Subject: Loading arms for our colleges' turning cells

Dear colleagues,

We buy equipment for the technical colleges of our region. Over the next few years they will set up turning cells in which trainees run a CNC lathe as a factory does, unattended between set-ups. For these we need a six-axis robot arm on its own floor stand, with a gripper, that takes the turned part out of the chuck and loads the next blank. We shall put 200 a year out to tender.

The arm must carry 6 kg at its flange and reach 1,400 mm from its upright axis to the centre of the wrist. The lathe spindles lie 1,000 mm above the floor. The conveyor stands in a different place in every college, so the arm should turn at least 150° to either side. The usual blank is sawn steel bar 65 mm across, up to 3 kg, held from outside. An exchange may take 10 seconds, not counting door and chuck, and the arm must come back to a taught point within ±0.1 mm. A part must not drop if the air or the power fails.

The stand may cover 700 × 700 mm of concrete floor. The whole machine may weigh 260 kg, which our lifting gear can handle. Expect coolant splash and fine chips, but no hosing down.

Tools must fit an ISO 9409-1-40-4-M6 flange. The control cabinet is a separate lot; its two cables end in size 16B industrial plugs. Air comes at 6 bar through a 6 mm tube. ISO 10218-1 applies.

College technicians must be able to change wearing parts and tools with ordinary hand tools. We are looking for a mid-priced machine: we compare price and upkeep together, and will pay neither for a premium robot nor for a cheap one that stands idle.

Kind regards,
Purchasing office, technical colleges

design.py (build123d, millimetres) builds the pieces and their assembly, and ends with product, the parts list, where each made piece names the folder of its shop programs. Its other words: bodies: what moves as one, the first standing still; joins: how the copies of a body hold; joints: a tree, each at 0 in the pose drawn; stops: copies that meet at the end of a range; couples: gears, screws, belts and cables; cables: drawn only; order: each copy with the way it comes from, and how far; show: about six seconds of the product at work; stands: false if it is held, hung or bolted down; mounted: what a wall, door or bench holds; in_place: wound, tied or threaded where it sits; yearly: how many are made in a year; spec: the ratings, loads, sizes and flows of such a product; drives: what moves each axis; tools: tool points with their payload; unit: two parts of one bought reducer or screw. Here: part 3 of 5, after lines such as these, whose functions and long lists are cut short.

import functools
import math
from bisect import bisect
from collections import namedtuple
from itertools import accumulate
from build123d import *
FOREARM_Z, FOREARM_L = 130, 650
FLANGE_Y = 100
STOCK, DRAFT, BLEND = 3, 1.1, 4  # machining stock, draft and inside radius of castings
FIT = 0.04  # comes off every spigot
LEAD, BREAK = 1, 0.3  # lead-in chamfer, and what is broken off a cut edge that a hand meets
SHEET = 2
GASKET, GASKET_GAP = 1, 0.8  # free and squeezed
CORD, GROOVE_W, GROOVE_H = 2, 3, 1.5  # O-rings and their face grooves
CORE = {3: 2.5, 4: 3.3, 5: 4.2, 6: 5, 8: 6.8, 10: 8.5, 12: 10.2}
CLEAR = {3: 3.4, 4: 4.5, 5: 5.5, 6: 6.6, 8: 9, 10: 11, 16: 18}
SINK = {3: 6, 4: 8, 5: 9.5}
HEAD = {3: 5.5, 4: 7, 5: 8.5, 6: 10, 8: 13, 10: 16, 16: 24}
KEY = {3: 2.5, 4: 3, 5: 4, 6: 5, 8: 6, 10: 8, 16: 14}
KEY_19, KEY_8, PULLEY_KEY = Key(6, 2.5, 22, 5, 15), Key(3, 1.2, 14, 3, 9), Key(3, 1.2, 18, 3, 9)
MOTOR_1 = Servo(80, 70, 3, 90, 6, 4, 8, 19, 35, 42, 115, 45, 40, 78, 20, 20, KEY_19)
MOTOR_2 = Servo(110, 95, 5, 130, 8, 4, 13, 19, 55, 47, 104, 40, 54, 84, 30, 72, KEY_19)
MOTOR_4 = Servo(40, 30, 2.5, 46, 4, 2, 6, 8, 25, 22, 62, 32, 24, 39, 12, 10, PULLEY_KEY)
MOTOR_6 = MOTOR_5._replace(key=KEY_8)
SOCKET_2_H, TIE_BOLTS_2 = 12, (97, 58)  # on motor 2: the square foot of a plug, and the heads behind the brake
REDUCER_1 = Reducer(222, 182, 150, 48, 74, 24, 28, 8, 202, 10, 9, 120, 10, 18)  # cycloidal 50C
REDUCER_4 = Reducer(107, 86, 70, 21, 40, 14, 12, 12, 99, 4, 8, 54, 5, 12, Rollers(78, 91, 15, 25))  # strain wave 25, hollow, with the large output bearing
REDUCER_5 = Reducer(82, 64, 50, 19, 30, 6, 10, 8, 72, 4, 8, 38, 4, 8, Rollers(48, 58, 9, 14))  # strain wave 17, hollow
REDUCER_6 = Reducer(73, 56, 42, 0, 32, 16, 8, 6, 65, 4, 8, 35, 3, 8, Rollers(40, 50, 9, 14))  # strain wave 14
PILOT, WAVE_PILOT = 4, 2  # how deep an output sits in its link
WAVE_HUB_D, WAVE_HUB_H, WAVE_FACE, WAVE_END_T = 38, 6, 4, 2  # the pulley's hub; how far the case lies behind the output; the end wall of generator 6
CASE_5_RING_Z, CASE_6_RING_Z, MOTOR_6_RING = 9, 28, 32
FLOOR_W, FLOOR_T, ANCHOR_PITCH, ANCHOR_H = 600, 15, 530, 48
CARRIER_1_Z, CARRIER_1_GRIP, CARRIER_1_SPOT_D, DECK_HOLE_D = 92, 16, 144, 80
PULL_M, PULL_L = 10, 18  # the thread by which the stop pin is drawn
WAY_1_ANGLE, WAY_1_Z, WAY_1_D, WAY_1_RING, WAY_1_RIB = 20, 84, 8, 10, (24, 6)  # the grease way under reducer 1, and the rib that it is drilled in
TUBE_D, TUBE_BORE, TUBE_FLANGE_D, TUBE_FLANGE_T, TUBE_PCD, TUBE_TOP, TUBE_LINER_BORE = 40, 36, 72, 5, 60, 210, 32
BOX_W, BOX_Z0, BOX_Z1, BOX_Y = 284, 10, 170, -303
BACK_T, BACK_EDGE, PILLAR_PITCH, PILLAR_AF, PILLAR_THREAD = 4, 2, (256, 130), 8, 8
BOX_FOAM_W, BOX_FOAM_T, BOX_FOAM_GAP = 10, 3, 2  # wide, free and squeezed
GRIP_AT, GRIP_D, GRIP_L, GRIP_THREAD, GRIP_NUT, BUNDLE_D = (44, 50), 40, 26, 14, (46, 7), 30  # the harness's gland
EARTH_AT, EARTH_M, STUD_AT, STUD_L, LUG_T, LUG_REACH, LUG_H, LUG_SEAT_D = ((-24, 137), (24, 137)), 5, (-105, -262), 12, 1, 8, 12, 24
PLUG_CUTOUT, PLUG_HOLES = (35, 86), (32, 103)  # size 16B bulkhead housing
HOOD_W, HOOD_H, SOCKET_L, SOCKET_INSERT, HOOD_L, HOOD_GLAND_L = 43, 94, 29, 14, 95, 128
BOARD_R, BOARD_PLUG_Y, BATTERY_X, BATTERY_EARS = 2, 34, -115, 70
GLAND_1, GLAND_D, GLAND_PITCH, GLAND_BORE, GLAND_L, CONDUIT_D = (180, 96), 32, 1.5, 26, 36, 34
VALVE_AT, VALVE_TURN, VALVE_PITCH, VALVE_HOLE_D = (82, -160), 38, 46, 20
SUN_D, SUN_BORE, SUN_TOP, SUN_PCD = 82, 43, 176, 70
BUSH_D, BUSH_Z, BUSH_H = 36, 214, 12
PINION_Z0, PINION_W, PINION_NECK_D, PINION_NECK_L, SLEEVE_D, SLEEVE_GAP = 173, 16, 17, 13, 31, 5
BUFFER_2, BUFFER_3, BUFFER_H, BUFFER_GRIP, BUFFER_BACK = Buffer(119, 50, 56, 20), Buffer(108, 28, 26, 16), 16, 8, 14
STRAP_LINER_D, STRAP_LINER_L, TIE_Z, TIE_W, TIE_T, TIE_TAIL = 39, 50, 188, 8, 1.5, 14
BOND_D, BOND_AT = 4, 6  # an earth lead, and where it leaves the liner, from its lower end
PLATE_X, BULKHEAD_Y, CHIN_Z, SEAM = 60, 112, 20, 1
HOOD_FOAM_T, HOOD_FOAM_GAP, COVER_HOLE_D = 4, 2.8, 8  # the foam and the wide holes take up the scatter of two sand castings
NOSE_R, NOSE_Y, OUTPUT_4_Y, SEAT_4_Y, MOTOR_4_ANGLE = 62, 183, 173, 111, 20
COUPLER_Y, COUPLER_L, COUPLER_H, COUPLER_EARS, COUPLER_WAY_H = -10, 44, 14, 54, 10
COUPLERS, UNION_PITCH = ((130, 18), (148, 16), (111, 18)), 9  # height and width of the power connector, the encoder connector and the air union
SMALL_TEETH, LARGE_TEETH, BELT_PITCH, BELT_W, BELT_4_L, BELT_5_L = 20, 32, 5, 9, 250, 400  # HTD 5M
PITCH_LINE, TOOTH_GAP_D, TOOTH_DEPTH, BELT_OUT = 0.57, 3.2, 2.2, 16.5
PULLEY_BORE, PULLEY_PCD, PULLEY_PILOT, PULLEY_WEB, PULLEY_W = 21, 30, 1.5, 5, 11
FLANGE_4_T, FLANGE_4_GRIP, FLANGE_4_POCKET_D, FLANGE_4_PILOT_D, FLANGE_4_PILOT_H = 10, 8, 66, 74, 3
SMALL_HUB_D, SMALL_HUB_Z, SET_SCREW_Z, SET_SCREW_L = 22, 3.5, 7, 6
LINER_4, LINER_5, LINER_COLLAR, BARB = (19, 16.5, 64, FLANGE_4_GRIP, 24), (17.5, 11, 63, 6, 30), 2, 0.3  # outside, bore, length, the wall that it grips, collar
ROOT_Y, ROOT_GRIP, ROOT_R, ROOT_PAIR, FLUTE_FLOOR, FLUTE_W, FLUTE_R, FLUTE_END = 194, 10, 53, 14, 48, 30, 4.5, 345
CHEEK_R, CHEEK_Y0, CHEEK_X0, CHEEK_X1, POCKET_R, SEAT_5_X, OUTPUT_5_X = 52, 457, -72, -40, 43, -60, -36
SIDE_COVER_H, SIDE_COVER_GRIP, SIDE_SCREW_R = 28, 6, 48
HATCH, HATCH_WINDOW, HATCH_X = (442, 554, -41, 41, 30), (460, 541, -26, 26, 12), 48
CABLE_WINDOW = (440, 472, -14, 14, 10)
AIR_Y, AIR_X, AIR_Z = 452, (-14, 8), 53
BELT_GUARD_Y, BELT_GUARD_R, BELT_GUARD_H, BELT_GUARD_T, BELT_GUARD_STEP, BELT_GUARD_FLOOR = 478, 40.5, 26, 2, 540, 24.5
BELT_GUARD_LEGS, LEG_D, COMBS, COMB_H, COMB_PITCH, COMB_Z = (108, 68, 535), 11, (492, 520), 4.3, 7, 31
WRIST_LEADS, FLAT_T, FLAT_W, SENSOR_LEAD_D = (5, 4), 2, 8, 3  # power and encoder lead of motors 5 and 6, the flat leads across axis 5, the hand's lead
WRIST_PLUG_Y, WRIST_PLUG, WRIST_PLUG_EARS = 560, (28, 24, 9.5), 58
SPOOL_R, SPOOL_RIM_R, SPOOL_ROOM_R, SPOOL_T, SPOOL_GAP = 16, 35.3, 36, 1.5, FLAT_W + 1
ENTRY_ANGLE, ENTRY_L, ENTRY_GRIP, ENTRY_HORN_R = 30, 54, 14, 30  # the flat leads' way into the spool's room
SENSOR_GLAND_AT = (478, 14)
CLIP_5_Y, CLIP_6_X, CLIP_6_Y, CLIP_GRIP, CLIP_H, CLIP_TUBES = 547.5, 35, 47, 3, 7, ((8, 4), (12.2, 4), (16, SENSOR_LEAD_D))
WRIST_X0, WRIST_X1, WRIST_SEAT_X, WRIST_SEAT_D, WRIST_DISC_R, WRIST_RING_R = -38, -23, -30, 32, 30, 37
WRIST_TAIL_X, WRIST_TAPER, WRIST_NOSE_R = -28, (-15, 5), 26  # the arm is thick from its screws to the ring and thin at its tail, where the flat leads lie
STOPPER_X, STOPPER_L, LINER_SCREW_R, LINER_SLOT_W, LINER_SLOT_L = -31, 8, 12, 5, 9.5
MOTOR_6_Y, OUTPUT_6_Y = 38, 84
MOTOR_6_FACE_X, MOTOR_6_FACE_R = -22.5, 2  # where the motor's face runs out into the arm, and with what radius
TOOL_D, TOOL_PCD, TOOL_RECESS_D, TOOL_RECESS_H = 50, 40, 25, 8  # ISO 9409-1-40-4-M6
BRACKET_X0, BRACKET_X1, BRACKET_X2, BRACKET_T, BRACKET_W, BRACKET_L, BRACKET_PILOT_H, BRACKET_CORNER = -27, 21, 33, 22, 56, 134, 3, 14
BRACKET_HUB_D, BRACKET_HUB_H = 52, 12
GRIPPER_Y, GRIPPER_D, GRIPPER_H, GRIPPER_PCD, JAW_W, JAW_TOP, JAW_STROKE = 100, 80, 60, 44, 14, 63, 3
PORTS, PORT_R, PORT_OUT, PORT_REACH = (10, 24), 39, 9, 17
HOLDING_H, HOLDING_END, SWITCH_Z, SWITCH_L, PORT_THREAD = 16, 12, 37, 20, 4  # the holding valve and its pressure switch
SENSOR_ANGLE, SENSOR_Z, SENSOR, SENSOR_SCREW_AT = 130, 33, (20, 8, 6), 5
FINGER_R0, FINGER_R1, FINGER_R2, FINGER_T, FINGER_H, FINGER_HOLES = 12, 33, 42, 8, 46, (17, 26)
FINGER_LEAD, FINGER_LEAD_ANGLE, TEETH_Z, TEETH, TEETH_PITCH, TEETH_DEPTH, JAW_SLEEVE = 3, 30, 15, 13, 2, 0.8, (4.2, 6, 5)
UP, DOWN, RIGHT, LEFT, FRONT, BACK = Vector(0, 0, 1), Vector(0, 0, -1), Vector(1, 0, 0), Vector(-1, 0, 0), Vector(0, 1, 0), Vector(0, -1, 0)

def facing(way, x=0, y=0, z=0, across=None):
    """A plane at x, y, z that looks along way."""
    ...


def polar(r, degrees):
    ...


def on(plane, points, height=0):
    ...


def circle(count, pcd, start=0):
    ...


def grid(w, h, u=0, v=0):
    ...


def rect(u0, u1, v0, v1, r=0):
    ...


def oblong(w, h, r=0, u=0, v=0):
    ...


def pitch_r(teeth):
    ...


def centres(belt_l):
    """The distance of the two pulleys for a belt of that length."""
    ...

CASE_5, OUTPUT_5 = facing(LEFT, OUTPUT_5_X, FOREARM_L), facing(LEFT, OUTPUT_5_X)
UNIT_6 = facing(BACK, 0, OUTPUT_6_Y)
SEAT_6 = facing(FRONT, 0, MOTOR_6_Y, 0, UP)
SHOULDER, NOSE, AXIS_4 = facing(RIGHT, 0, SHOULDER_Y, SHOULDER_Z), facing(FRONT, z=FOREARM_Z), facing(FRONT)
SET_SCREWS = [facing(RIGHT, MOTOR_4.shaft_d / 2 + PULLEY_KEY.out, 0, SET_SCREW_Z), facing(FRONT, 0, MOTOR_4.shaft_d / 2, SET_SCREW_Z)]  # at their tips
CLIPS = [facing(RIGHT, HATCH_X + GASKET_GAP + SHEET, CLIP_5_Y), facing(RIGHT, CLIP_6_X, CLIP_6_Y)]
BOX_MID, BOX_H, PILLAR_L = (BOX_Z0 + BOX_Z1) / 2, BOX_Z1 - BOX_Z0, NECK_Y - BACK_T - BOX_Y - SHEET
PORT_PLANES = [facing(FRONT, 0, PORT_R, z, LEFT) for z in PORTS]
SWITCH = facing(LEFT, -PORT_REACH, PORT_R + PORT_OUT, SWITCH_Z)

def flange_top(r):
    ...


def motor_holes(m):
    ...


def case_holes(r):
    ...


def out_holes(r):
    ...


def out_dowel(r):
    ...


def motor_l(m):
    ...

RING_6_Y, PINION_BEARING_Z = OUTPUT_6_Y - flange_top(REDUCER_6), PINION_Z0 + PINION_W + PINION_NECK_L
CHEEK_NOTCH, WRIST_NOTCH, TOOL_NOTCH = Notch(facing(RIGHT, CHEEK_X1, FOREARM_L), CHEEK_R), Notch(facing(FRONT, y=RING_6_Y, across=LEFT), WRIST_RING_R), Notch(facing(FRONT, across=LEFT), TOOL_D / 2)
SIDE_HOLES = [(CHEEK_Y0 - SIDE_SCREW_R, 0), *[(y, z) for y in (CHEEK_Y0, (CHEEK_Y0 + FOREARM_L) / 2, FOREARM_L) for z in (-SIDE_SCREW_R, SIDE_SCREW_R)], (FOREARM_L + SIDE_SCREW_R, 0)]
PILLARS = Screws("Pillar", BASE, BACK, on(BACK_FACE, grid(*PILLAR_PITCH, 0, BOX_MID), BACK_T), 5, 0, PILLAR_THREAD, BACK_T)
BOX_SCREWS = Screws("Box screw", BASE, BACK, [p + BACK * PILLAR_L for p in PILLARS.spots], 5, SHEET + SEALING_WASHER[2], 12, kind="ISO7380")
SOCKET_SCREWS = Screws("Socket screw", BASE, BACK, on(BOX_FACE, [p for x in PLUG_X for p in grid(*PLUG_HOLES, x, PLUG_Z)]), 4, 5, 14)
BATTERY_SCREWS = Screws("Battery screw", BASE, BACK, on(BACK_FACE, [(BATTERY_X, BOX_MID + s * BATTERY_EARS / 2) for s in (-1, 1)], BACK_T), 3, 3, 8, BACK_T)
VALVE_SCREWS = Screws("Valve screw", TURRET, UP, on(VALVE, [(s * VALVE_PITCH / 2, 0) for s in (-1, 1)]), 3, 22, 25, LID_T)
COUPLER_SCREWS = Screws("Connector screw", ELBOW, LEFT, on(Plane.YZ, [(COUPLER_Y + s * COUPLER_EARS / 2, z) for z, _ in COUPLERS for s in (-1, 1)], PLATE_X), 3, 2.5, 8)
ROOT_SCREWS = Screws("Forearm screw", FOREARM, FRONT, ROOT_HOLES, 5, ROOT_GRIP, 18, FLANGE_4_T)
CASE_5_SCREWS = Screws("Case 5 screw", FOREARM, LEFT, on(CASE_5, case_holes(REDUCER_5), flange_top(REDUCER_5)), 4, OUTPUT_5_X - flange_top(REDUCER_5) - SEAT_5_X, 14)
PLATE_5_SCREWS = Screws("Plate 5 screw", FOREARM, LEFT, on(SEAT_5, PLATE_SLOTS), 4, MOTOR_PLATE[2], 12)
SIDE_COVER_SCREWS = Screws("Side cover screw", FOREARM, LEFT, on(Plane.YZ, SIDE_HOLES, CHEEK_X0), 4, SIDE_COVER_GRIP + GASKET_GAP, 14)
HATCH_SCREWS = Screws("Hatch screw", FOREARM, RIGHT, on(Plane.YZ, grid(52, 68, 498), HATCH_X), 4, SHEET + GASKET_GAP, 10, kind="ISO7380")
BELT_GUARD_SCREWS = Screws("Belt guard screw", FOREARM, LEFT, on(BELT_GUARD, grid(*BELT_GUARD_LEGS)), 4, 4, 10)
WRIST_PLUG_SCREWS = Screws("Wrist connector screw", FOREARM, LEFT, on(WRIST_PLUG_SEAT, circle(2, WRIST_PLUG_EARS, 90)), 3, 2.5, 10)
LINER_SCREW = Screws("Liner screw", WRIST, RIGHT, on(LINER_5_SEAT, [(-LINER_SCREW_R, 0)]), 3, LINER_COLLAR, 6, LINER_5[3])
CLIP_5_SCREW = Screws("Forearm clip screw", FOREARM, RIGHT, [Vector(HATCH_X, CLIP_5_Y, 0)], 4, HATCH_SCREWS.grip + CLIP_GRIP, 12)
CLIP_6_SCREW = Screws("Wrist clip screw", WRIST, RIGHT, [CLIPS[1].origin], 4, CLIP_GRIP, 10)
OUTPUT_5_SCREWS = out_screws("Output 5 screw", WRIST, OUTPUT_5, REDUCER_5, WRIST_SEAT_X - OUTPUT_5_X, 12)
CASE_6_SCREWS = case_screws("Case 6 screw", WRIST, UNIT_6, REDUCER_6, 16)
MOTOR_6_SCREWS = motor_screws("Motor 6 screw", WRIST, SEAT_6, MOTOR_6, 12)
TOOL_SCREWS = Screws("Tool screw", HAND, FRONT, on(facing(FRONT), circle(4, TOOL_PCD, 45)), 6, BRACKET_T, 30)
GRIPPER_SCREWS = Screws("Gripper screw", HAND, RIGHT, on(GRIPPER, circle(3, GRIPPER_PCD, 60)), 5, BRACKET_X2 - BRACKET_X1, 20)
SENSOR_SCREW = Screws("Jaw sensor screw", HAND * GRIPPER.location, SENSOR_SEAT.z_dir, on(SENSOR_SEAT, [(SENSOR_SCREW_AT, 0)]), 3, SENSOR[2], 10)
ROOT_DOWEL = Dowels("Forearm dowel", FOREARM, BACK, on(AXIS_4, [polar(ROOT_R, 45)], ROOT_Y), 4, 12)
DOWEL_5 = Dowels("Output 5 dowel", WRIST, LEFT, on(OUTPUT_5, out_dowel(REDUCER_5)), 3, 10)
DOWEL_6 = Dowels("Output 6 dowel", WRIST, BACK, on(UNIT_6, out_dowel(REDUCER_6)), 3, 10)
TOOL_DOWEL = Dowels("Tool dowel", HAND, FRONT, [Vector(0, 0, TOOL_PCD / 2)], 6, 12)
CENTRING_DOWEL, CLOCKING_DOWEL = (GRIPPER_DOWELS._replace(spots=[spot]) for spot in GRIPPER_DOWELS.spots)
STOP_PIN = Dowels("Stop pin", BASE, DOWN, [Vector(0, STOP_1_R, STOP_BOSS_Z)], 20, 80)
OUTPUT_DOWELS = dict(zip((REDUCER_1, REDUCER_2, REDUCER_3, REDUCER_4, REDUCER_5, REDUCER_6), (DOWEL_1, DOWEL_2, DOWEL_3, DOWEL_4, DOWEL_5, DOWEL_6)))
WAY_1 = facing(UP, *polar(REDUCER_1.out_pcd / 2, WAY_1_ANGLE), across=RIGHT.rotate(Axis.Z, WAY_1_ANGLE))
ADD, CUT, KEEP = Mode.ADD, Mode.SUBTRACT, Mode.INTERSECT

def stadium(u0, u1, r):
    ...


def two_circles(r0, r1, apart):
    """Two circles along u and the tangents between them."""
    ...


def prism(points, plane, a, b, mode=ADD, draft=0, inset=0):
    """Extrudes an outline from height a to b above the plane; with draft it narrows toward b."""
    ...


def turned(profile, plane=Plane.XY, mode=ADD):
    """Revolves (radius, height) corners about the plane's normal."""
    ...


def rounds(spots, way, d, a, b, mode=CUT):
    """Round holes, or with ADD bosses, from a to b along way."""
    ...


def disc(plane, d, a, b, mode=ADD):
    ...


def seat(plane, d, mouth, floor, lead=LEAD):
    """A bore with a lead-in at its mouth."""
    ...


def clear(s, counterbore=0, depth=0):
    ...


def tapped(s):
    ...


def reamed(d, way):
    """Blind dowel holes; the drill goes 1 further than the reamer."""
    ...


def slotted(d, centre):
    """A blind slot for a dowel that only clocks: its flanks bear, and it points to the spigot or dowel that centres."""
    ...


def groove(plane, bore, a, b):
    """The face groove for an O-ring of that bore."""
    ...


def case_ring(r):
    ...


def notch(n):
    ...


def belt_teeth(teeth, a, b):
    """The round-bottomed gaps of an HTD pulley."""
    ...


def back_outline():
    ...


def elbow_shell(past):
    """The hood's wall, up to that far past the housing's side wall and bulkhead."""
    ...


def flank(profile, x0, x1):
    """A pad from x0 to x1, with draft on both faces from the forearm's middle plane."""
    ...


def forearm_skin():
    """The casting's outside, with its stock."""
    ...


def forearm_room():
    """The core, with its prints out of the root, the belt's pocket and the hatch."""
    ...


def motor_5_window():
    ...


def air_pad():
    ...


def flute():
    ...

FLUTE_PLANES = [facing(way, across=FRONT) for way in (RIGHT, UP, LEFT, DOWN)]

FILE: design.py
def make_forearm():
    r = REDUCER_5
    with BuildPart() as p:
        add(forearm_skin())
        add(forearm_room(), mode=CUT)
        # root
        disc(AXIS_4, 200, 150, ROOT_Y, CUT)
        seat(AXIS_4, FLANGE_4_PILOT_D, ROOT_Y, ROOT_Y + FLANGE_4_PILOT_H + 1, 0.5)
        for plane in FLUTE_PLANES:
            prism(flute(), plane, FLUTE_FLOOR, NOSE_R + 5, CUT)
        clear(ROOT_SCREWS)
        reamed(ROOT_DOWEL, FRONT)
        # left side: belt pocket, reducer 5, motor 5
        prism(stadium(CHEEK_Y0, FOREARM_L, CHEEK_R + 2), Plane.YZ, CHEEK_X0 - 10, CHEEK_X0, CUT)
        prism(stadium(CHEEK_Y0, FOREARM_L, POCKET_R), Plane.YZ, CHEEK_X0, SEAT_5_X, CUT)
        disc(CASE_5, r.body_d + 1, 0, r.length, CUT)
        clear(CASE_5_SCREWS)
        for window in (motor_5_window(), rect(*CABLE_WINDOW)):
            prism(window, Plane.YZ, SEAT_5_X, -30, CUT)
        # right side, from which the wrist goes in, and top
        seat(CASE_5, r.flange_d, OUTPUT_5_X - CHEEK_X1, flange_top(r), 2 * LEAD)
        notch(CHEEK_NOTCH)
        prism(rect(*HATCH), Plane.YZ, HATCH_X, HATCH_X + 10, CUT, inset=-2)
        prism(air_pad(), Plane.XY, AIR_Z, AIR_Z + 5, CUT)
        rounds(on(Plane.XY, [(x, AIR_Y) for x in AIR_X], AIR_Z), UP, 8, -20, 0)
        for s in (PLATE_5_SCREWS, BELT_GUARD_SCREWS, SIDE_COVER_SCREWS, HATCH_SCREWS, CLIP_5_SCREW):
            tapped(s)
    return p.part


@functools.cache
def side_cover_casting():
    with BuildPart() as p:
        prism(stadium(CHEEK_Y0, FOREARM_L, CHEEK_R), Plane.XY, -STOCK, SIDE_COVER_H, draft=2)
        chamfer(p.edges().group_by(Axis.Z)[-1], 11)
        fillet(p.edges().group_by(Axis.Z)[-1], 10)
        add(side_cover_room(), mode=CUT)
    return p.part


@functools.cache
def side_cover_room():
    with BuildPart() as p:
        prism(stadium(CHEEK_Y0, FOREARM_L, POCKET_R - 0.5), Plane.XY, -STOCK, SIDE_COVER_H - 4, draft=2)
        chamfer(p.edges().group_by(Axis.Z)[-1], 4)
    return p.part


def make_side_cover():
    """Over the belt of axis 5."""
    with BuildPart() as p:
        add(side_cover_casting())
        disc(facing(UP, FOREARM_L), 600, -10, 0, CUT)
        rounds(on(Plane.XY, SIDE_HOLES), UP, CLEAR[4], 0, SIDE_COVER_H)
        rounds(on(Plane.XY, SIDE_HOLES), UP, SINK[4], SIDE_COVER_GRIP, SIDE_COVER_H)
    return p.part


def make_belt_guard():
    """Shuts belt 5 off from the leads of motor 6, carries their combs and connector, and walls the spool in; it lifts off over the spool."""
    r, t, floor, front = BELT_GUARD_R, BELT_GUARD_T, BELT_GUARD_FLOOR, FOREARM_L + BELT_GUARD_R
    top, wall, room, grip = BELT_GUARD_H + t, floor + SPOOL_GAP, SPOOL_ROOM_R, SPOOL_ROOM_R - 2 * FLAT_T + 0.2
    legs, entry = on(Plane.XY, grid(*BELT_GUARD_LEGS)), facing(UP, FOREARM_L, across=RIGHT.rotate(Axis.Z, -ENTRY_ANGLE))
    with BuildPart() as p:
        prism([(BELT_GUARD_Y, -r, 6), (BELT_GUARD_STEP + t, -r), (BELT_GUARD_STEP + t, r), (BELT_GUARD_Y, r, 6)], Plane.XY, BELT_GUARD_H, top)
        prism(rect(BELT_GUARD_STEP, BELT_GUARD_STEP + t, -r, r), Plane.XY, floor, BELT_GUARD_H)
        prism([(BELT_GUARD_STEP, -r), (front, -r, r - 0.5), (front, r, r - 0.5), (BELT_GUARD_STEP, r)], Plane.XY, floor - t, floor)
        prism(rect(BELT_GUARD_Y, BELT_GUARD_Y + t, legs[0].Y, legs[-1].Y), Plane.XY, 0, BELT_GUARD_H)
        rounds(legs, UP, LEG_D, 0, top, ADD)
        for y in COMBS:
            prism(oblong(8, 18, 1, y), Plane.XY, top, top + COMB_H)
        for d, (v, _) in zip(WRIST_LEADS, circle(2, COMB_PITCH, 180)):
            disc(facing(RIGHT, 0, v, COMB_Z), d - 0.2, BELT_GUARD_Y, BELT_GUARD_STEP, CUT)
        disc(entry, 2 * (room + t), floor, wall)
        prism(rect(-ENTRY_L, -t, -room - t, -SPOOL_R - 6, 1), entry, floor, wall)
        prism([(-ENTRY_L, -room), (0, -room), (0, -SPOOL_R), (ENTRY_GRIP - ENTRY_L, -grip, ENTRY_HORN_R), (-ENTRY_L, -grip)], entry, floor, wall, CUT)
        disc(entry, 2 * room, 0, wall, CUT)
        rounds(on(facing(UP, WRIST_PLUG_Y), circle(2, WRIST_PLUG_EARS, 90)), UP, CLEAR[WRIST_PLUG_SCREWS.size], 0, floor)
        rounds(legs, UP, CLEAR[4], 0, top)
        rounds(legs, UP, SINK[4], BELT_GUARD_SCREWS.grip, top)
    return p.part


def make_side_gasket():
    with BuildPart() as p:
        prism(stadium(CHEEK_Y0, FOREARM_L, CHEEK_R), Plane.XY, 0, GASKET)
        prism(stadium(CHEEK_Y0, FOREARM_L, POCKET_R), Plane.XY, 0, GASKET, CUT)
        rounds(on(Plane.XY, SIDE_HOLES), UP, CLEAR[4], 0, GASKET)
    return p.part


def hatch_plate(t):
    prism(rect(*HATCH), Plane.XY, 0, t)
    rounds(on(Plane.XY, [(s.Y, s.Z) for s in HATCH_SCREWS.spots + CLIP_5_SCREW.spots]), UP, CLEAR[4], 0, t)


def make_hatch():
    """Lets fingers reach the plugs of motor 5 and the air fittings."""
    with BuildPart() as p:
        hatch_plate(SHEET)
        disc(facing(UP, *SENSOR_GLAND_AT), 8.5, 0, SHEET, CUT)
    return p.part


def make_hatch_gasket():
    with BuildPart() as p:
        hatch_plate(GASKET)
        prism(rect(*HATCH_WINDOW), Plane.XY, 0, GASKET, CUT)
    return p.part


# ---- Wrist and hand
@functools.cache
def wrist_casting():
    back, front, w = MOTOR_6_Y - STOCK, RING_6_Y + STOCK, WRIST_RING_R + 3
    with BuildPart() as p:
        flank(two_circles(WRIST_DISC_R, WRIST_NOSE_R, RING_6_Y - 24), WRIST_X0 - STOCK, 0)
        with BuildPart(mode=CUT) as room:  # for motor 6
            prism([(WRIST_TAIL_X, -w), (WRIST_TAIL_X, WRIST_TAPER[0]), (WRIST_X1, WRIST_TAPER[1]), (WRIST_X1, back, 3), (w, back), (w, -w)], Plane.XY, 0, w)
            draft(room.faces().filter_by(Plane.XY, reverse=True), Plane.XY, -DRAFT)
            mirror(about=Plane.XY)
        with BuildPart():
            turned([(0, back), (25, back), (29, MOTOR_6_Y + 1), (WRIST_RING_R, MOTOR_6_Y + 4, 2), (WRIST_RING_R, front), (0, front)], AXIS_4)
            prism([(back, 0), (back + 1, -w), (front - 1, -w), (front, 0), (front - 1, w), (back + 1, w)], Plane.YZ, -w, w, KEEP)
    return p.part


def make_wrist_body():
    """The tilting bracket: motor 6 hangs behind its ring, reducer 6 sits in it."""
    r = REDUCER_6
    with BuildPart() as p:
        add(wrist_casting())
        disc(Plane.YZ, 200, WRIST_X0 - 10, WRIST_X0, CUT)
        seat(OUTPUT_5, REDUCER_5.out_d, WAVE_PILOT, 0, 0.5)
        disc(Plane.YZ, WRIST_SEAT_D, WRIST_SEAT_X, WRIST_X1, CUT)
        seat(Plane.YZ, LINER_5[0], WRIST_SEAT_X, WRIST_X0, 0.5)
        clear(OUTPUT_5_SCREWS, SINK[OUTPUT_5_SCREWS.size], WRIST_X1 - WRIST_SEAT_X)
        rounds(DOWEL_5.spots, RIGHT, DOWEL_5.d, 0, WRIST_TAIL_X - OUTPUT_5_X)
        disc(AXIS_4, 100, RING_6_Y, RING_6_Y + 10, CUT)
        seat(UNIT_6, r.body_d, flange_top(r), r.length + 1, 0.5)
        prism(rect(MOTOR_6_FACE_X, 50, MOTOR_6_Y - 10, MOTOR_6_Y, MOTOR_6_FACE_R), Plane.XY, -50, 50, CUT)
        disc(SEAT_6, MOTOR_6.spigot_d, 0, 20, CUT)
        disc(CLIPS[1], 600, 0, 10, CUT)
        notch(WRIST_NOTCH)
        for s in (CASE_6_SCREWS, MOTOR_6_SCREWS, CLIP_6_SCREW, LINER_SCREW):
            tapped(s)
    return p.part


def tool_flange_outside():
    r, back = (TOOL_D - FIT / 2) / 2, OUTPUT_6_Y - WAVE_PILOT - FLANGE_Y
    return [(r - 0.5, 0), (r, -0.5), (r, back + 0.5), (r - 0.5, back)]


def make_tool_flange():
    """ISO 9409-1-40-4-M6; its own screws are sunk outside the centring bore."""
    shape, output = tool_flange_outside(), OUTPUT_6_Y - FLANGE_Y
    with BuildPart() as p:
        turned([(0, 0), *shape, (0, shape[-1][1])], AXIS_4)
        seat(AXIS_4, TOOL_RECESS_D, 0, -TOOL_RECESS_H, 0.5)
        seat(AXIS_4, REDUCER_6.out_d, shape[-1][1], output, 0.3)
        rounds(on(facing(BACK), out_holes(REDUCER_6)), BACK, CLEAR[REDUCER_6.out_screw], 0, -output)
        rounds(on(facing(BACK), out_holes(REDUCER_6)), BACK, SINK[REDUCER_6.out_screw], 0, TOOL_RECESS_H)
        rounds(on(facing(BACK), out_dowel(REDUCER_6)), BACK, DOWEL_6.d, 0, -output)
        tapped(TOOL_SCREWS)
        reamed(TOOL_DOWEL, BACK)
        notch(TOOL_NOTCH)
    return p.part


def bracket_outline(root=0):
    w = BRACKET_W / 2
    return [(root, -w), (BRACKET_L, -w, BRACKET_CORNER), (BRACKET_L, w, BRACKET_CORNER), (root, w)]


def make_gripper_bracket():
    """Turns the gripper toward the chuck, and holds it out far enough for a key to reach the tool screws; the air coil lies round its hub."""
    pilot, hub = (TOOL_RECESS_D - FIT) / 2, BRACKET_HUB_D / 2
    with BuildPart() as p:
        prism(bracket_outline(BRACKET_HUB_H), Plane.YZ, BRACKET_X0, BRACKET_X2)
        prism(rect(BRACKET_T, BRACKET_L, -BRACKET_W, BRACKET_W), Plane.YZ, BRACKET_X0, BRACKET_X1, CUT)
        turned([(0, BRACKET_HUB_H), (hub, BRACKET_HUB_H), (hub, 0), (pilot, 0), (pilot, 0.5 - BRACKET_PILOT_H), (pilot - 0.5, -BRACKET_PILOT_H), (0, -BRACKET_PILOT_H)], AXIS_4)
        clear(TOOL_SCREWS)
        clear(GRIPPER_SCREWS)
        reamed(TOOL_DOWEL, FRONT)
        reamed(CENTRING_DOWEL, RIGHT)
        slotted(CLOCKING_DOWEL, *CENTRING_DOWEL.spots)
    return p.part


FINGER_LEAD_H, JAW_SEAT_H = FINGER_LEAD / math.tan(math.radians(FINGER_LEAD_ANGLE)), JAW_SLEEVE[2] / 2 + 0.2


def make_finger():
    """Grips from outside with a serrated, hardened face; two sleeves centre it on its jaw."""
    holes, lead = on(Plane.XY, [(r, 0) for r in FINGER_HOLES]), FINGER_H - FINGER_LEAD_H
    with BuildPart() as p:
        prism([(FINGER_R0, 0), (FINGER_R2, 0), (FINGER_R2, lead), (FINGER_R2 - FINGER_LEAD, FINGER_H), (FINGER_R1 + FINGER_LEAD, FINGER_H), (FINGER_R1, lead), (FINGER_R1, FINGER_T), (FINGER_R0, FINGER_T)],
              Plane.XZ, -JAW_W / 2, JAW_W / 2)
        for k in range(TEETH):
            z = TEETH_Z + k * TEETH_PITCH
            prism([(FINGER_R1, z - TEETH_DEPTH), (FINGER_R1 + TEETH_DEPTH, z), (FINGER_R1, z + TEETH_DEPTH)], Plane.XZ, -JAW_W, JAW_W, CUT)
        rounds(holes, UP, CLEAR[4], 0, FINGER_T)
        rounds(holes, UP, JAW_SLEEVE[1], 0, JAW_SEAT_H)
    return p.part


# ---- Bought drives
def motor_section(m, side):
    """A square with its corners relieved for the flange's screws."""
    a, n, c = side / 2, polar(m.pcd / 2, 45)[0] - HEAD[m.screw] / 2 - 0.5, m.side / 30
    n = min(n, a * 0.72)
    quarter = [(a, n - c), (a - c, n), (n, n), (n, a - c), (n - c, a)]
    return [tuple(Vector(*q).rotate(Axis.Z, 90 * k))[:2] for k in range(4) for q in quarter]


def bearing_w(m):
    return round(m.bearing_d / 4)


def bearing_places(m):
    return -2 - bearing_w(m), 2 - m.stator_l


def magnet_d(m):
    return round(m.side * 0.56)


@functools.cache
def make_stator(m):
    front, rear = bearing_places(m)
    with BuildPart() as p:
        prism(oblong(m.side, m.side, m.side / 10), Plane.XY, -m.flange_t, 0)
        prism(motor_section(m, m.side), Plane.XY, -m.stator_l, -m.flange_t)
        spigot = (m.spigot_d - FIT) / 2
        turned([(0, 0), (spigot, 0), (spigot, m.spigot_h - 0.5), (spigot - 0.5, m.spigot_h), (0, m.spigot_h)])
        disc(Plane.XY, m.shaft_d + 1, -m.stator_l, m.spigot_h, CUT)
        disc(Plane.XY, m.bearing_d, rear, front + bearing_w(m), CUT)
        disc(Plane.XY, magnet_d(m) + 1, rear + bearing_w(m) + 1, front - 1, CUT)
        rounds(on(Plane.XY, motor_holes(m)), DOWN, CLEAR[m.screw], 0, m.flange_t)
        if m is MOTOR_6:
            groove(Plane.XY, MOTOR_6_RING, -GROOVE_H, 0)
    return p.part


@functools.cache
def make_motor_bearing(m):
    with BuildPart() as p:
        turned(rect(m.shaft_d / 2 + 0.02, m.bearing_d / 2, 0, bearing_w(m), 0.5))
    return p.part


@functools.cache
def make_rotor(m):
    """Shaft, magnets, brake disc and code disc."""
    front, rear = bearing_places(m)
    brake, code = -m.stator_l - m.brake_l + 6, -m.stator_l - m.brake_l - 6
    with BuildPart() as p:
        turned([(0, code - 1), (m.shaft_d / 2, code - 1), (m.shaft_d / 2, m.shaft_l - 0.5), (m.shaft_d / 2 - 0.5, m.shaft_l), (0, m.shaft_l)])
        disc(Plane.XY, m.shaft_d + 4, rear + bearing_w(m) + 0.05, front - 0.05)
        disc(Plane.XY, magnet_d(m), rear + bearing_w(m) + 3, front - 3)
        disc(Plane.XY, m.side * 0.7, brake, brake + 3)
        disc(Plane.XY, m.encoder_side * 0.6, code - 1, code)
        prism(oblong(m.key.w - FIT, m.key.length, m.key.w / 2 - 0.1, 0, m.shaft_l - 3 - m.key.length / 2), Plane.YZ, 0, m.shaft_d / 2 + m.key.out)
        disc(Plane.XY, m.key.screw, m.shaft_l - m.key.depth, m.shaft_l, CUT)
    return p.part


@functools.cache
def make_brake(m):
    """Spring-set, 24 V: the coil, and the room of the friction disc."""
    back = -m.stator_l - m.brake_l
    with BuildPart() as p:
        prism(motor_section(m, m.side), Plane.XY, back, -m.stator_l)
        chamfer(p.faces().sort_by(Axis.Z)[-1].edges(), 0.4)
        disc(Plane.XY, m.shaft_d + 2, back, -m.stator_l, CUT)
        disc(Plane.XY, m.side * 0.7 + 2, back + 5.7, back + 9.3, CUT)
        if m is MOTOR_2:
            for u, v in grid(*TIE_BOLTS_2):
                disc(facing(DOWN, u, v, back), HEAD[5], 0, 5)
                prism(hexagon(KEY[5]), facing(DOWN, u, v, back), 2, 5, CUT)
    return p.part


@functools.cache
def make_encoder(m):
    """17-bit multi-turn, under its cap."""
    front = -m.stator_l - m.brake_l
    with BuildPart() as p:
        prism(motor_section(m, m.encoder_side), Plane.XY, -motor_l(m), front)
        chamfer(p.faces().sort_by(Axis.Z)[0].edges(), m.side / 60)
        disc(Plane.XY, m.encoder_side * 0.8, 3 - motor_l(m), front, CUT)
        disc(Plane.XY, m.encoder_side * 0.8 + 1, front - 11, front - 9)
    return p.part


def plug_places(m):
    """The power plug and the encoder plug."""
    power = -m.stator_l * 0.6 if m in (MOTOR_1, MOTOR_2) else -m.stator_l - m.brake_l / 2
    side = LEFT if m is MOTOR_4 else RIGHT
    return facing(side, side.X * m.side / 2, 0, power), facing(side, side.X * m.encoder_side / 2, 0, m.encoder_l / 2 - motor_l(m))


@functools.cache
def make_motor_plug(m):
    """A keyed plug in its socket: round with a coupling nut on motor 2, a latching block on the others."""
    r, long = m.plug_d / 2, m.plug_l
    with BuildPart() as p:
        if m is MOTOR_2:
            prism(oblong(m.plug_d + 4, m.plug_d + 4, 3), Plane.XY, 0, SOCKET_2_H)
            turned([(0, SOCKET_2_H), (r * 0.85, SOCKET_2_H), (r * 0.85, long * 0.2), (r * 1.05, long * 0.2), (r * 1.05, long * 0.45), (r * 0.85, long * 0.45), (r * 0.85, long * 0.7),
                    (r * 0.95, long * 0.7), (r * 0.95, long * 0.85), (r * 0.55, long), (0, long)])
        else:
            prism(oblong(m.plug_d, m.plug_d + 2, 2), Plane.XY, 0, long)
    return p.part


RACE_H, RACE_W = 6, 10  # main bearings of the cycloidal reducers


def race_places(r):
    return 15, r.length - 14 - RACE_W + (0 if r is not REDUCER_1 else 5)


def case_end(r):
    return flange_top(r) + (16 if r is REDUCER_1 else 12)


@functools.cache
def make_cycloid_case(r):
    body_r = (r.body_d - FIT) / 2
    with BuildPart() as p:
        turned([(r.out_d / 2 + 0.5, 8), (body_r, 8), (body_r, r.flange_at), (r.flange_d / 2, r.flange_at), (r.flange_d / 2, flange_top(r)), (body_r, flange_top(r)),
                (body_r, case_end(r) - LEAD), (body_r - LEAD, case_end(r)), (r.out_d / 2 + 0.5, case_end(r))])
        for z in race_places(r):
            turned(rect(r.out_d / 2, r.out_d / 2 + RACE_H, z, z + RACE_W), mode=CUT)
        turned(rect(r.out_d / 2, r.out_d / 2 + RACE_H, 8, 14), mode=CUT)
        groove(Plane.XY, case_ring(r), flange_top(r) - GROOVE_H, flange_top(r))
        rounds(on(Plane.XY, case_holes(r)), UP, CLEAR[r.case_screw], 8, flange_top(r))
        rounds(on(Plane.XY, case_holes(r)), UP, HEAD[r.case_screw] + 1, 8, r.flange_at)
    return p.part


@functools.cache
def make_main_bearing(r):
    """Angular contact."""
    with BuildPart() as p:
        turned(rect(r.out_d / 2 - 2 + 0.02, r.out_d / 2 + RACE_H, 0, RACE_W, 0.6))
    return p.part


def make_lip_seal(size):
    bore, d, w = size
    with BuildPart() as p:
        turned([(bore / 2, 0), (d / 2 - 0.5, 0), (d / 2, 0.5), (d / 2, w), (d / 2 - 1.5, w), (d / 2 - 1.5, 2), (bore / 2 + 2, 2), (bore / 2 + 2, w - 1), (bore / 2, w - 2)])
    return p.part


def reducer_seal(r):
    return r.out_d, r.out_d + 2 * RACE_H, 6


SUN_SHAFT_D, SUN_FOOT = 56, 40  # from the output face


@functools.cache
def make_carrier(r):
    """Both halves, with the cranks and the two cycloidal discs between them."""
    out = (r.out_d - FIT) / 2
    with BuildPart() as p:
        turned([(0, 0), (out - LEAD, 0), (out, LEAD), (out, r.length - 8), (out - 5, r.length - 8), (out - 5, r.length), (0, r.length)])
        for z in race_places(r):
            turned(rect(r.out_d / 2 - 2, r.out_d, z - 0.05, z + RACE_W + 0.05), mode=CUT)
        seat(Plane.XY, r.hollow_d, 0, r.length)
        rounds(on(Plane.XY, out_holes(r)), UP, r.out_screw, 0, r.out_depth)
        rounds(on(Plane.XY, out_dowel(r)), UP, OUTPUT_DOWELS[r].d, 0, OUTPUT_DOWELS[r].length / 2)
        if r is REDUCER_1:
            disc(Plane.XY, SUN_SHAFT_D + 0.1, SUN_FOOT - 0.1, r.length, CUT)
            disc(Plane.XY, SUN_SHAFT_D + 12.1, SUN_FOOT + 7.9, SUN_FOOT + 20.1, CUT)
            rounds(on(Plane.XY, circle(4, TUBE_PCD, 45)), UP, 5, 0, 10)
            disc(WAY_1, WAY_1_D, 0, r.length, CUT)  # the grease passes a crank's bore, the discs and the pins
    return p.part

def make_sun():
    """The hollow input gear of reducer 1."""
    top, shaft, flange = SUN_TOP - CARRIER_1_Z, SUN_SHAFT_D / 2, (SUN_D - FIT) / 2
    with BuildPart() as p:
        turned([(SUN_BORE / 2, SUN_FOOT), (shaft, SUN_FOOT), (shaft, SUN_FOOT + 8), (shaft + 6, SUN_FOOT + 8), (shaft + 6, SUN_FOOT + 20), (shaft, SUN_FOOT + 20),
                (shaft, top - 8), (flange, top - 8), (flange, top - 0.5), (flange - 0.5, top), (SUN_BORE / 2, top)])
        rounds(on(Plane.XY, circle(6, SUN_PCD)), UP, 4, top - 8, top)
    return p.part


def make_input_gear(m, screw):
    """Supplied with the reducer, bored and keyed for its motor; drawn on the motor's flange."""
    end = m.shaft_l + screw.grip
    with BuildPart() as p:
        turned([(0, m.spigot_h + 3), (SLEEVE_D / 2, m.spigot_h + 3), (SLEEVE_D / 2, m.shaft_l + 6), (8, m.shaft_l + 12), (8, end - 14), (10, end - 14), (10, end), (0, end)])
        seat(Plane.XY, m.shaft_d + 0.02, m.spigot_h + 3, m.shaft_l, 0.5)
        prism(rect(0, m.shaft_d / 2 + m.key.out + 0.3, -m.key.w / 2, m.key.w / 2), Plane.XY, 0, m.shaft_l, CUT)
        disc(Plane.XY, CLEAR[5], 0, end, CUT)
    return p.part


def cup_d(r):
    return r.out_d - 6


def cup_floor(r):
    return r.rollers.end + 1


def wave_seal(r):
    return r.out_d, r.out_d + 8, 4


def rim_ring(d):
    """The bore of an O-ring in a groove round a spigot of that size."""
    return round(d - 2 * GROOVE_H)


@functools.cache
def make_wave_case(r):
    """The circular spline and the outer ring of the crossed-roller bearing. Case 5 is centred by its flange, which is tapped."""
    body_r, rim, top = (r.body_d - FIT) / 2, (r.flange_d - FIT) / 2, flange_top(r)
    with BuildPart() as p:
        turned([(0, WAVE_FACE), (body_r - 0.5, WAVE_FACE), (body_r, WAVE_FACE + 0.5), (body_r, r.flange_at), (rim, r.flange_at), (rim, top - 0.5), (rim - 0.5, top), (body_r, top),
                (body_r, r.length - 0.5), (body_r - 0.5, r.length), (0, r.length)])
        disc(Plane.XY, r.out_d + 0.6, 0, r.rollers.start, CUT)
        disc(Plane.XY, wave_seal(r)[1], 0, WAVE_FACE + wave_seal(r)[2], CUT)
        disc(Plane.XY, r.rollers.bore + 2.6, r.rollers.start - 1.3, cup_floor(r) + 0.5, CUT)
        disc(Plane.XY, r.rollers.d, r.rollers.start, r.rollers.end, CUT)
        disc(Plane.XY, cup_d(r) + 0.4, 0, r.length - (2 if r.hollow_d else 0), CUT)
        disc(Plane.XY, wave_shaft_d(r) + 0.1, 0, r.length, CUT)
        if r is REDUCER_5:
            rounds(on(Plane.XY, case_holes(r)), UP, r.case_screw, top - CASE_5_SCREWS.thread, top)
        else:
            rounds(on(Plane.XY, case_holes(r)), UP, CLEAR[r.case_screw], r.flange_at, top)
        if r is not REDUCER_4:
            d, z = (r.flange_d, CASE_5_RING_Z) if r is REDUCER_5 else (r.body_d, CASE_6_RING_Z)
            turned(rect(rim_ring(d) / 2, d / 2, z - GROOVE_W / 2, z + GROOVE_W / 2), mode=CUT)
    return p.part


@functools.cache
def make_crossed_rollers(r):
    with BuildPart() as p:
        turned(rect(r.rollers.bore / 2 + 0.02, r.rollers.d / 2, r.rollers.start, r.rollers.end, 0.5))
    return p.part


def wave_shaft_d(r):
    return r.hollow_d + 5 if r.hollow_d else 16


@functools.cache
def make_flexspline(r):
    """The output ring with the flexible cup."""
    out = (r.out_d - FIT) / 2
    with BuildPart() as p:
        turned([(0, 0), (out - 0.3, 0), (out, 0.3), (out, cup_floor(r)), (cup_d(r) / 2, cup_floor(r)), (cup_d(r) / 2, r.length - 3), (cup_d(r) / 2 - 0.6, r.length - 3),
                (cup_d(r) / 2 - 0.6, cup_floor(r)), (0, cup_floor(r))])
        disc(Plane.XY, r.rollers.bore + 2 - FIT, r.rollers.start - 1, cup_floor(r))
        turned(rect(r.rollers.bore / 2, r.rollers.d, r.rollers.start - 0.05, r.rollers.end + 0.05), mode=CUT)
        if r.hollow_d:
            disc(Plane.XY, r.hollow_d, 0, r.length, CUT)
        rounds(on(Plane.XY, out_holes(r)), UP, r.out_screw, 0, r.out_depth)
        rounds(on(Plane.XY, out_dowel(r)), UP, OUTPUT_DOWELS[r].d, 0, OUTPUT_DOWELS[r].length / 2)
    return p.part


@functools.cache
def make_wave_generator(r):
    """Hollow with a hub for the pulley; that of axis 6 is keyed on its motor's shaft and drawn onto the shaft's end by one screw."""
    shaft, cam, shaft_end = wave_shaft_d(r) / 2, cup_d(r) / 2 - 0.8, OUTPUT_6_Y - MOTOR_6_Y - MOTOR_6.shaft_l
    start, end = cup_floor(r) + 0.5 if r.hollow_d else shaft_end - WAVE_END_T, r.length + WAVE_HUB_H
    with BuildPart() as p:
        turned([(0, start), (shaft, start), (shaft, r.length - 10), (cam, r.length - 10), (cam, r.length - 2.1), (shaft, r.length - 2.1), (shaft, end), (0, end)])
        if r.hollow_d:
            disc(Plane.XY, WAVE_HUB_D - FIT, r.length + 0.1, end)
            disc(Plane.XY, r.hollow_d, 0, end, CUT)
            rounds(on(Plane.XY, circle(4, PULLEY_PCD, 45)), UP, 3, r.length + 0.1, end)
        else:
            seat(Plane.XY, MOTOR_6.shaft_d + 0.02, end, shaft_end, 0.5)
            prism(rect(-KEY_8.w / 2, KEY_8.w / 2, 0, MOTOR_6.shaft_d / 2 + KEY_8.out + 0.2), Plane.XY, shaft_end, end, CUT)
            disc(Plane.XY, CLEAR[KEY_8.screw], 0, end, CUT)
    return p.part


def make_small_pulley():
    """20 teeth HTD 5M with two flanges, drawn on the motor's flange. The key drives it; two set screws, one on the key, keep it from rocking and walking."""
    tip, a, b = pitch_r(SMALL_TEETH) - PITCH_LINE, BELT_OUT - 5, BELT_OUT + 5
    with BuildPart() as p:
        disc(Plane.XY, 2 * tip, a, b)
        belt_teeth(SMALL_TEETH, a, b)
        disc(Plane.XY, 2 * tip + 5, a - 1, a)
        disc(Plane.XY, 2 * tip + 5, b, b + 1)
        disc(Plane.XY, SMALL_HUB_D, SMALL_HUB_Z, a)
        disc(Plane.XY, MOTOR_4.shaft_d + 0.02, 0, b + 1, CUT)
        prism(rect(0, MOTOR_4.shaft_d / 2 + PULLEY_KEY.out + 0.2, -PULLEY_KEY.w / 2, PULLEY_KEY.w / 2), Plane.XY, 0, b + 1, CUT)
        for screw in SET_SCREWS:
            disc(screw, 3, -1, SMALL_HUB_D / 2, CUT)
    return p.part


def make_belt(length):
    """From the large pulley's axis along x; the teeth are left off."""
    large, small = pitch_r(LARGE_TEETH) - PITCH_LINE, pitch_r(SMALL_TEETH) - PITCH_LINE
    with BuildPart() as p:
        prism(two_circles(large + 1.7, small + 1.7, centres(length)), Plane.XY, -BELT_W / 2, BELT_W / 2)
        prism(two_circles(large, small, centres(length)), Plane.XY, -BELT_W, BELT_W, CUT)
    return p.part


# ---- Other bought parts
def hexagon(across):
    return circle(6, across / math.cos(math.radians(30)))


@functools.cache
def make_screw(kind, size, length):
    r, tip = size / 2, min(0.6, 0.12 * size)
    with BuildPart() as p:
        if kind == "ISO7380":
            high = 0.55 * size
            head = [(0.95 * size, 0), (0.95 * size, 0.15 * high), (0.86 * size, 0.4 * high), (0.38 * size, high)]
        else:
            high, h = size, HEAD[size] / 2
            head = [(h, 0), (h, 0.9 * high), (0.9 * h, high)]
        turned([(0, -length), (r - tip, -length), (r, tip - length), (r, 0), *head, (0, high)])
        prism(hexagon(KEY[size] * (0.75 if kind == "ISO7380" else 1)), Plane.XY, 0.45 * high, high, CUT)
    return p.part


def make_anchor():
    """The stud of an expansion anchor, from the floor up; what lies in the concrete is left off."""
    with BuildPart() as p:
        turned([(0, 0), (8, 0), (8, ANCHOR_H - 2), (6, ANCHOR_H), (0, ANCHOR_H)])
    return p.part


def make_nut(across, high, bore):
    with BuildPart() as p:
        prism(hexagon(across), Plane.XY, 0, high)
        disc(Plane.XY, bore, 0, high, CUT)
    return p.part


def make_ring(bore, d, w):
    """A washer, a standoff or a sleeve."""
    with BuildPart() as p:
        turned(rect(bore / 2, d / 2, 0, w))
    return p.part


def make_bearing_ring(size, outer):
    bore, d, w = size
    mid = (bore + d) / 4
    with BuildPart() as p:
        if outer:
            turned([(mid + 1, 0), (d / 2, 0, 0.3), (d / 2, w, 0.3), (mid + 1, w), (mid + 1, w - 2), (mid + 2, w - 2), (mid + 2, 2), (mid + 1, 2)])
        else:
            turned([(bore / 2, 0, 0.3), (mid - 1, 0), (mid - 1, 2.03), (mid + 1.97, 2.03), (mid + 1.97, w - 2.03), (mid - 1, w - 2.03), (mid - 1, w), (bore / 2, w, 0.3)])
    return p.part


def make_dowel(dowels):
    r, c = dowels.d / 2, dowels.d / 10
    with BuildPart() as p:
        turned([(0, 0), (r - c, 0), (r, c), (r, dowels.length - c), (r - c, dowels.length), (0, dowels.length)])
    return p.part


def make_stop_pin():
    """ISO 8733, left soft so that it bends and does not break."""
    with BuildPart() as p:
        add(make_dowel(STOP_PIN._replace(d=STOP_PIN.d + 0.015)))  # m6
        disc(Plane.XY, CORE[PULL_M], 0, PULL_L, CUT)
    return p.part


def make_stud():
    with BuildPart() as p:
        turned([(0, 0), (EARTH_M / 2, 0), (EARTH_M / 2, STUD_L - 0.6), (EARTH_M / 2 - 0.6, STUD_L), (0, STUD_L)])
    return p.part


def make_set_screw(d, length, key):
    with BuildPart() as p:
        turned([(0, -length), (d / 2 - 0.35, -length), (d / 2, 0.35 - length), (d / 2, 0), (0, 0)])
        prism(hexagon(key), Plane.XY, -0.4 * length, 0, CUT)
    return p.part


def make_o_ring(bore):
    with BuildPart() as p:
        Torus((bore + CORD) / 2, CORD / 2)
    return p.part


def make_buffer(b):
    """Solid polyurethane, cast onto its steel back."""
    with BuildPart() as p:
        prism([(BUFFER_BACK, -b.w / 2), (BUFFER_BACK + b.t, -b.w / 2, 2), (BUFFER_BACK + b.t, b.w / 2, 2), (BUFFER_BACK, b.w / 2)], Plane.XY, 0, BUFFER_H)
    return p.part


def make_buffer_back(b):
    hole = [Vector(BUFFER_BACK / 2, 0, 0)]
    with BuildPart() as p:
        prism(rect(0, BUFFER_BACK, -b.w / 2, b.w / 2), Plane.XY, 0, BUFFER_H)
        rounds(hole, UP, CLEAR[5], 0, BUFFER_H)
        rounds(hole, UP, SINK[5], BUFFER_GRIP, BUFFER_H)
    return p.part


def make_strap_liner():
    """The lower one grips and seals the upper arm's earth lead where it leaves the conduit."""
    with BuildPart() as p:
        add(make_ring(CONDUIT_D, STRAP_LINER_D, STRAP_LINER_L))
        disc(facing(FRONT, z=BOND_AT), BOND_D - 0.2, 0, STRAP_LINER_D, CUT)
    return p.part


def make_pillar():
    with BuildPart() as p:
        prism(hexagon(PILLAR_AF), Plane.XY, 0, PILLAR_L)
        disc(Plane.XY, PILLARS.size, -PILLAR_THREAD, 0)
        disc(Plane.XY, BOX_SCREWS.size, PILLAR_L - BOX_SCREWS.thread, PILLAR_L, CUT)
    return p.part


def make_box_gasket():
    """Stuck on the back plate, under the box's rim."""
    with BuildPart() as p:
        prism(back_outline(), Plane.XY, 0, BOX_FOAM_T)
        prism(oblong(BOX_W + 2 * (BACK_EDGE - BOX_FOAM_W), BOX_H + 2 * (BACK_EDGE - BOX_FOAM_W), 1, 0, BOX_MID), Plane.XY, 0, BOX_FOAM_T, CUT)
    return p.part


def make_elbow_gasket():
    """Stuck all round the cover's rim, and drawn as it is before it is squeezed."""
    squeeze = HOOD_FOAM_T - HOOD_FOAM_GAP
    with BuildPart() as p:
        add(elbow_shell(HOOD_FOAM_T))
        prism(rect(-300, PLATE_X + squeeze, -300, BULKHEAD_Y + squeeze, HOOD_FOAM_T / 2), Plane.XY, -300, 300, KEEP)
        prism(rect(-300, BULKHEAD_Y - HOOD_FOAM_GAP, -300, 300), Plane.YZ, -300, PLATE_X - HOOD_FOAM_GAP, CUT)
    return p.part


def make_cable_tie():
    """Round the lower strap's liner; its tail is left on."""
    r = STRAP_LINER_D / 2 + TIE_T
    with BuildPart() as p:
        disc(Plane.XY, 2 * r, 0, TIE_W)
        prism(rect(0, r + 7, -4, 4, 1), Plane.XY, -1, TIE_W + 1)
        prism(rect(0, r + TIE_TAIL, -TIE_T / 2, TIE_T / 2), Plane.XY, 0, TIE_W)
        disc(Plane.XY, STRAP_LINER_D - 0.6, -1, TIE_W + 1, CUT)
    return p.part


def make_tube_clip():
    end = CLIP_TUBES[-1][0] + 3
    with BuildPart() as p:
        prism([(-5, 0), (end, 0), (end, CLIP_H, 2), (4.2, CLIP_H), (4.2, CLIP_GRIP), (-5, CLIP_GRIP)], Plane.YZ, -5, 5)
        for v, d in CLIP_TUBES:
            disc(facing(RIGHT, 0, v, CLIP_H / 2), d, -5, 5, CUT)
        disc(Plane.XY, CLEAR[4], 0, CLIP_GRIP, CUT)
    return p.part


def make_socket():
    """Size 16B bulkhead housing with its insert."""
    with BuildPart() as p:
        prism(oblong(HOOD_W + 2, 116, 4), Plane.XY, 0, SOCKET_SCREWS.grip)
        prism(oblong(HOOD_W, HOOD_H, 5), Plane.XY, 0, SOCKET_L)
        prism(oblong(PLUG_CUTOUT[0] - 1, 78, 2), Plane.XY, -SOCKET_INSERT, 0)
        rounds(on(Plane.XY, grid(*PLUG_HOLES)), UP, CLEAR[4], 0, SOCKET_SCREWS.grip)
    return p.part


def make_hood():
    with BuildPart() as p:
        prism(oblong(HOOD_W, HOOD_H, 5), Plane.XY, SOCKET_L, HOOD_L)
        fillet(p.faces().sort_by(Axis.Z)[-1].edges(), 3)
        prism(oblong(HOOD_W + 2, HOOD_H + 2, 6), Plane.XY, SOCKET_L + 0.5, SOCKET_L + 5)
        prism(hexagon(38), Plane.XY, HOOD_L, HOOD_L + 9)
        turned([(0, HOOD_L), (18, HOOD_L), (18, HOOD_L + 12), (21, HOOD_L + 12), (21, HOOD_GLAND_L, 4), (0, HOOD_GLAND_L)])
    return p.part


def make_latch():
    """One of the two levers that lock a hood."""
    w, h = HOOD_W / 2, HOOD_H / 2
    with BuildPart() as p:
        prism([(h - 20, 14), (h + 2, 14), (h + 14, 30, 4), (h + 14, 52, 4), (h + 3, 52), (h + 3, 27), (h - 20, 27)], Plane.YZ, -w - 2, w + 2)
        prism(oblong(HOOD_W, HOOD_H + 19), Plane.XY, 0, HOOD_L, CUT)
    return p.part


def make_gland():
    """The conduit's fitting; its thread points down."""
    with BuildPart() as p:
        prism(hexagon(40), Plane.XY, 0, 8)
        turned([(0, -11), (GLAND_D / 2, -11), (GLAND_D / 2, 8), (20.5, 8), (20.5, GLAND_L, 2), (0, GLAND_L)])
        disc(Plane.XY, GLAND_BORE, -11, GLAND_L, CUT)
        disc(Plane.XY, CONDUIT_D + 0.5, 10, GLAND_L, CUT)
    return p.part


def make_harness_grip():
    """Split gland; its thread points down, and its insert with a hole for each lead is left off."""
    with BuildPart() as p:
        prism(hexagon(GRIP_NUT[0]), Plane.XY, 0, 6)
        turned([(0, -GRIP_THREAD), (GRIP_D / 2, -GRIP_THREAD), (GRIP_D / 2, 6), (22, 6), (22, GRIP_L, 3), (0, GRIP_L)])
        seat(Plane.XY, BUNDLE_D, -GRIP_THREAD, GRIP_L, 2 * LEAD)
    return p.part


def make_harness_bush():
    """Split rubber, squeezed into the turret; its web with a hole for each lead is left off."""
    return make_ring(BUNDLE_D, BUSH_D + 0.5, BUSH_H)


def make_coupler(w):
    """A latching socket and plug on two ears, at which leads 5 and 6 part in the elbow; their contacts are left off."""
    with BuildPart() as p:
        prism(oblong(COUPLER_L, w, 1), Plane.XY, 0, COUPLER_H)
        prism(oblong(COUPLER_EARS + 8, 8, 3), Plane.XY, 0, COUPLER_SCREWS.grip)
        prism(oblong(16, 6, 1), Plane.XY, COUPLER_H, COUPLER_H + 2)
        rounds(on(Plane.XY, circle(2, COUPLER_EARS)), UP, CLEAR[3], 0, COUPLER_SCREWS.grip)
    return p.part


def make_air_union():
    """Two push-in unions in one body, at which the air tubes part in the elbow."""
    with BuildPart() as p:
        prism(oblong(COUPLER_L, COUPLERS[2][1], 1), Plane.XY, 0, COUPLER_H)
        prism(oblong(COUPLER_EARS + 8, 8, 3), Plane.XY, 0, COUPLER_SCREWS.grip)
        rounds(on(facing(RIGHT, z=COUPLER_WAY_H), circle(2, UNION_PITCH)), RIGHT, 2.5, -COUPLER_L / 2, COUPLER_L / 2)
        rounds(on(Plane.XY, circle(2, COUPLER_EARS)), UP, CLEAR[3], 0, COUPLER_SCREWS.grip)
    return p.part


def make_wrist_plug():
    """A latching socket and plug, at which the round leads of motor 6 part from the flat ones; its contacts are left off."""
    with BuildPart() as p:
        prism(oblong(*WRIST_PLUG[:2], 1), Plane.XY, 0, WRIST_PLUG[2])
        prism(oblong(8, WRIST_PLUG_EARS + 8, 3), Plane.XY, 0, WRIST_PLUG_SCREWS.grip)
        rounds(on(Plane.XY, circle(2, WRIST_PLUG_EARS, 90)), UP, CLEAR[3], 0, WRIST_PLUG_SCREWS.grip)
    return p.part


def make_stopper():
    """Split rubber; seals and grips the two flat leads where they leave the wrist's liner."""
    with BuildPart() as p:
        disc(Plane.XY, LINER_5[1] + 0.5, 0, STOPPER_L)
        prism(oblong(2 * FLAT_T - 0.2, FLAT_W - 0.2, 0.5), Plane.XY, 0, STOPPER_L, CUT)
    return p.part


def make_earth_lug():
    """A toothed ring with its barrel bent up."""
    with BuildPart() as p:
        prism(two_circles(5, 2.5, LUG_REACH), Plane.XY, 0, LUG_T)
        disc(facing(UP, LUG_REACH), 4.6, 0, LUG_H, ADD)
        disc(Plane.XY, EARTH_M + 0.3, 0, LUG_T, CUT)
    return p.part


def make_holding_valve():
    """Two pilot-operated check valves right on the gripper's ports: air leaves one side only while the other is fed."""
    with BuildPart() as p:
        prism(rect(-PORT_REACH, HOLDING_END, PORT_R + 1.5, PORT_R + HOLDING_H, 1), Plane.XY, PORTS[0] - 7, SWITCH_Z + 7)
        for port in PORT_PLANES:
            mouth = facing(LEFT, 0, PORT_R + PORT_OUT, port.origin.Z)
            disc(port, 9, 0, 2)
            disc(port, 5.1, 0, HOLDING_H, CUT)
            disc(mouth, 4, 5, PORT_REACH, CUT)
            disc(mouth, 2, 0, 5, CUT)
        disc(SWITCH, 5, -PORT_THREAD - 1, 0, CUT)
    return p.part


def make_hollow_screw():
    with BuildPart() as p:
        prism(hexagon(8), Plane.XY, HOLDING_H, HOLDING_H + 3)
        disc(Plane.XY, 5, -PORT_THREAD, HOLDING_H)
        disc(Plane.XY, 2.5, -PORT_THREAD, PORT_OUT + 1.5, CUT)
        disc(facing(RIGHT, z=PORT_OUT), 2, -3, 3, CUT)
    return p.part


def make_pressure_switch():
    """Watches the line that shuts the gripper, ahead of the holding valve."""
    with BuildPart() as p:
        prism(hexagon(10), Plane.XY, 0, 5)
        turned([(0, -PORT_THREAD), (2.5, -PORT_THREAD), (2.5, 5), (4.5, 5), (4.5, SWITCH_L, 1), (0, SWITCH_L)])
    return p.part


def make_jaw_sensor():
    """Follows the magnet in the gripper's piston, and tells open from gripped and from empty."""
    with BuildPart() as p:
        prism(oblong(*SENSOR[:2], 1), Plane.XY, 0, SENSOR[2])
        disc(facing(UP, SENSOR_SCREW_AT), CLEAR[SENSOR_SCREW.size], 0, SENSOR[2], CUT)
    return p.part


def make_sensor_gland():
    with BuildPart() as p:
        prism(hexagon(11), Plane.XY, 0, 3)
        turned([(0, -6), (4, -6), (4, 3), (5, 3), (5, 10, 2), (0, 10)])
        disc(Plane.XY, SENSOR_LEAD_D, -6, 10, CUT)
    return p.part


def make_air_fitting(tube):
    """A tube is pushed into each end; its thread, 4 wider than the tubes, points down."""
    r = tube / 2
    with BuildPart() as p:
        prism(hexagon(tube + 8), Plane.XY, 0, 6)
        turned([(0, -7), (r + 2, -7), (r + 2, 6), (r + 3, 6), (r + 3, 13), (0, 13)])
        turned([(0, -7), (r, -7), (r, 2), (r - 0.75, 2), (r - 0.75, 4), (r, 4), (r, 13), (0, 13)], mode=CUT)
    return p.part


def make_valve():
    """Its ports and its lead lie underneath."""
    with BuildPart() as p:
        prism(oblong(VALVE_PITCH + 14, 24, 3), Plane.XY, 0, VALVE_SCREWS.grip)
        prism(oblong(30, 22, 3), Plane.XY, 0, VALVE_SCREWS.grip + 5)
        rounds(on(Plane.XY, [(s * VALVE_PITCH / 2, 0) for s in (-1, 1)]), UP, CLEAR[3], 0, VALVE_SCREWS.grip)
    return p.part


def make_battery():
    with BuildPart() as p:
        prism(oblong(32, 56, 3), Plane.XY, 0, 18)
        prism(oblong(12, BATTERY_EARS + 10, 4), Plane.XY, 0, BATTERY_SCREWS.grip)
        rounds(on(Plane.XY, [(0, s * BATTERY_EARS / 2) for s in (-1, 1)]), UP, CLEAR[3], 0, BATTERY_SCREWS.grip)
    return p.part
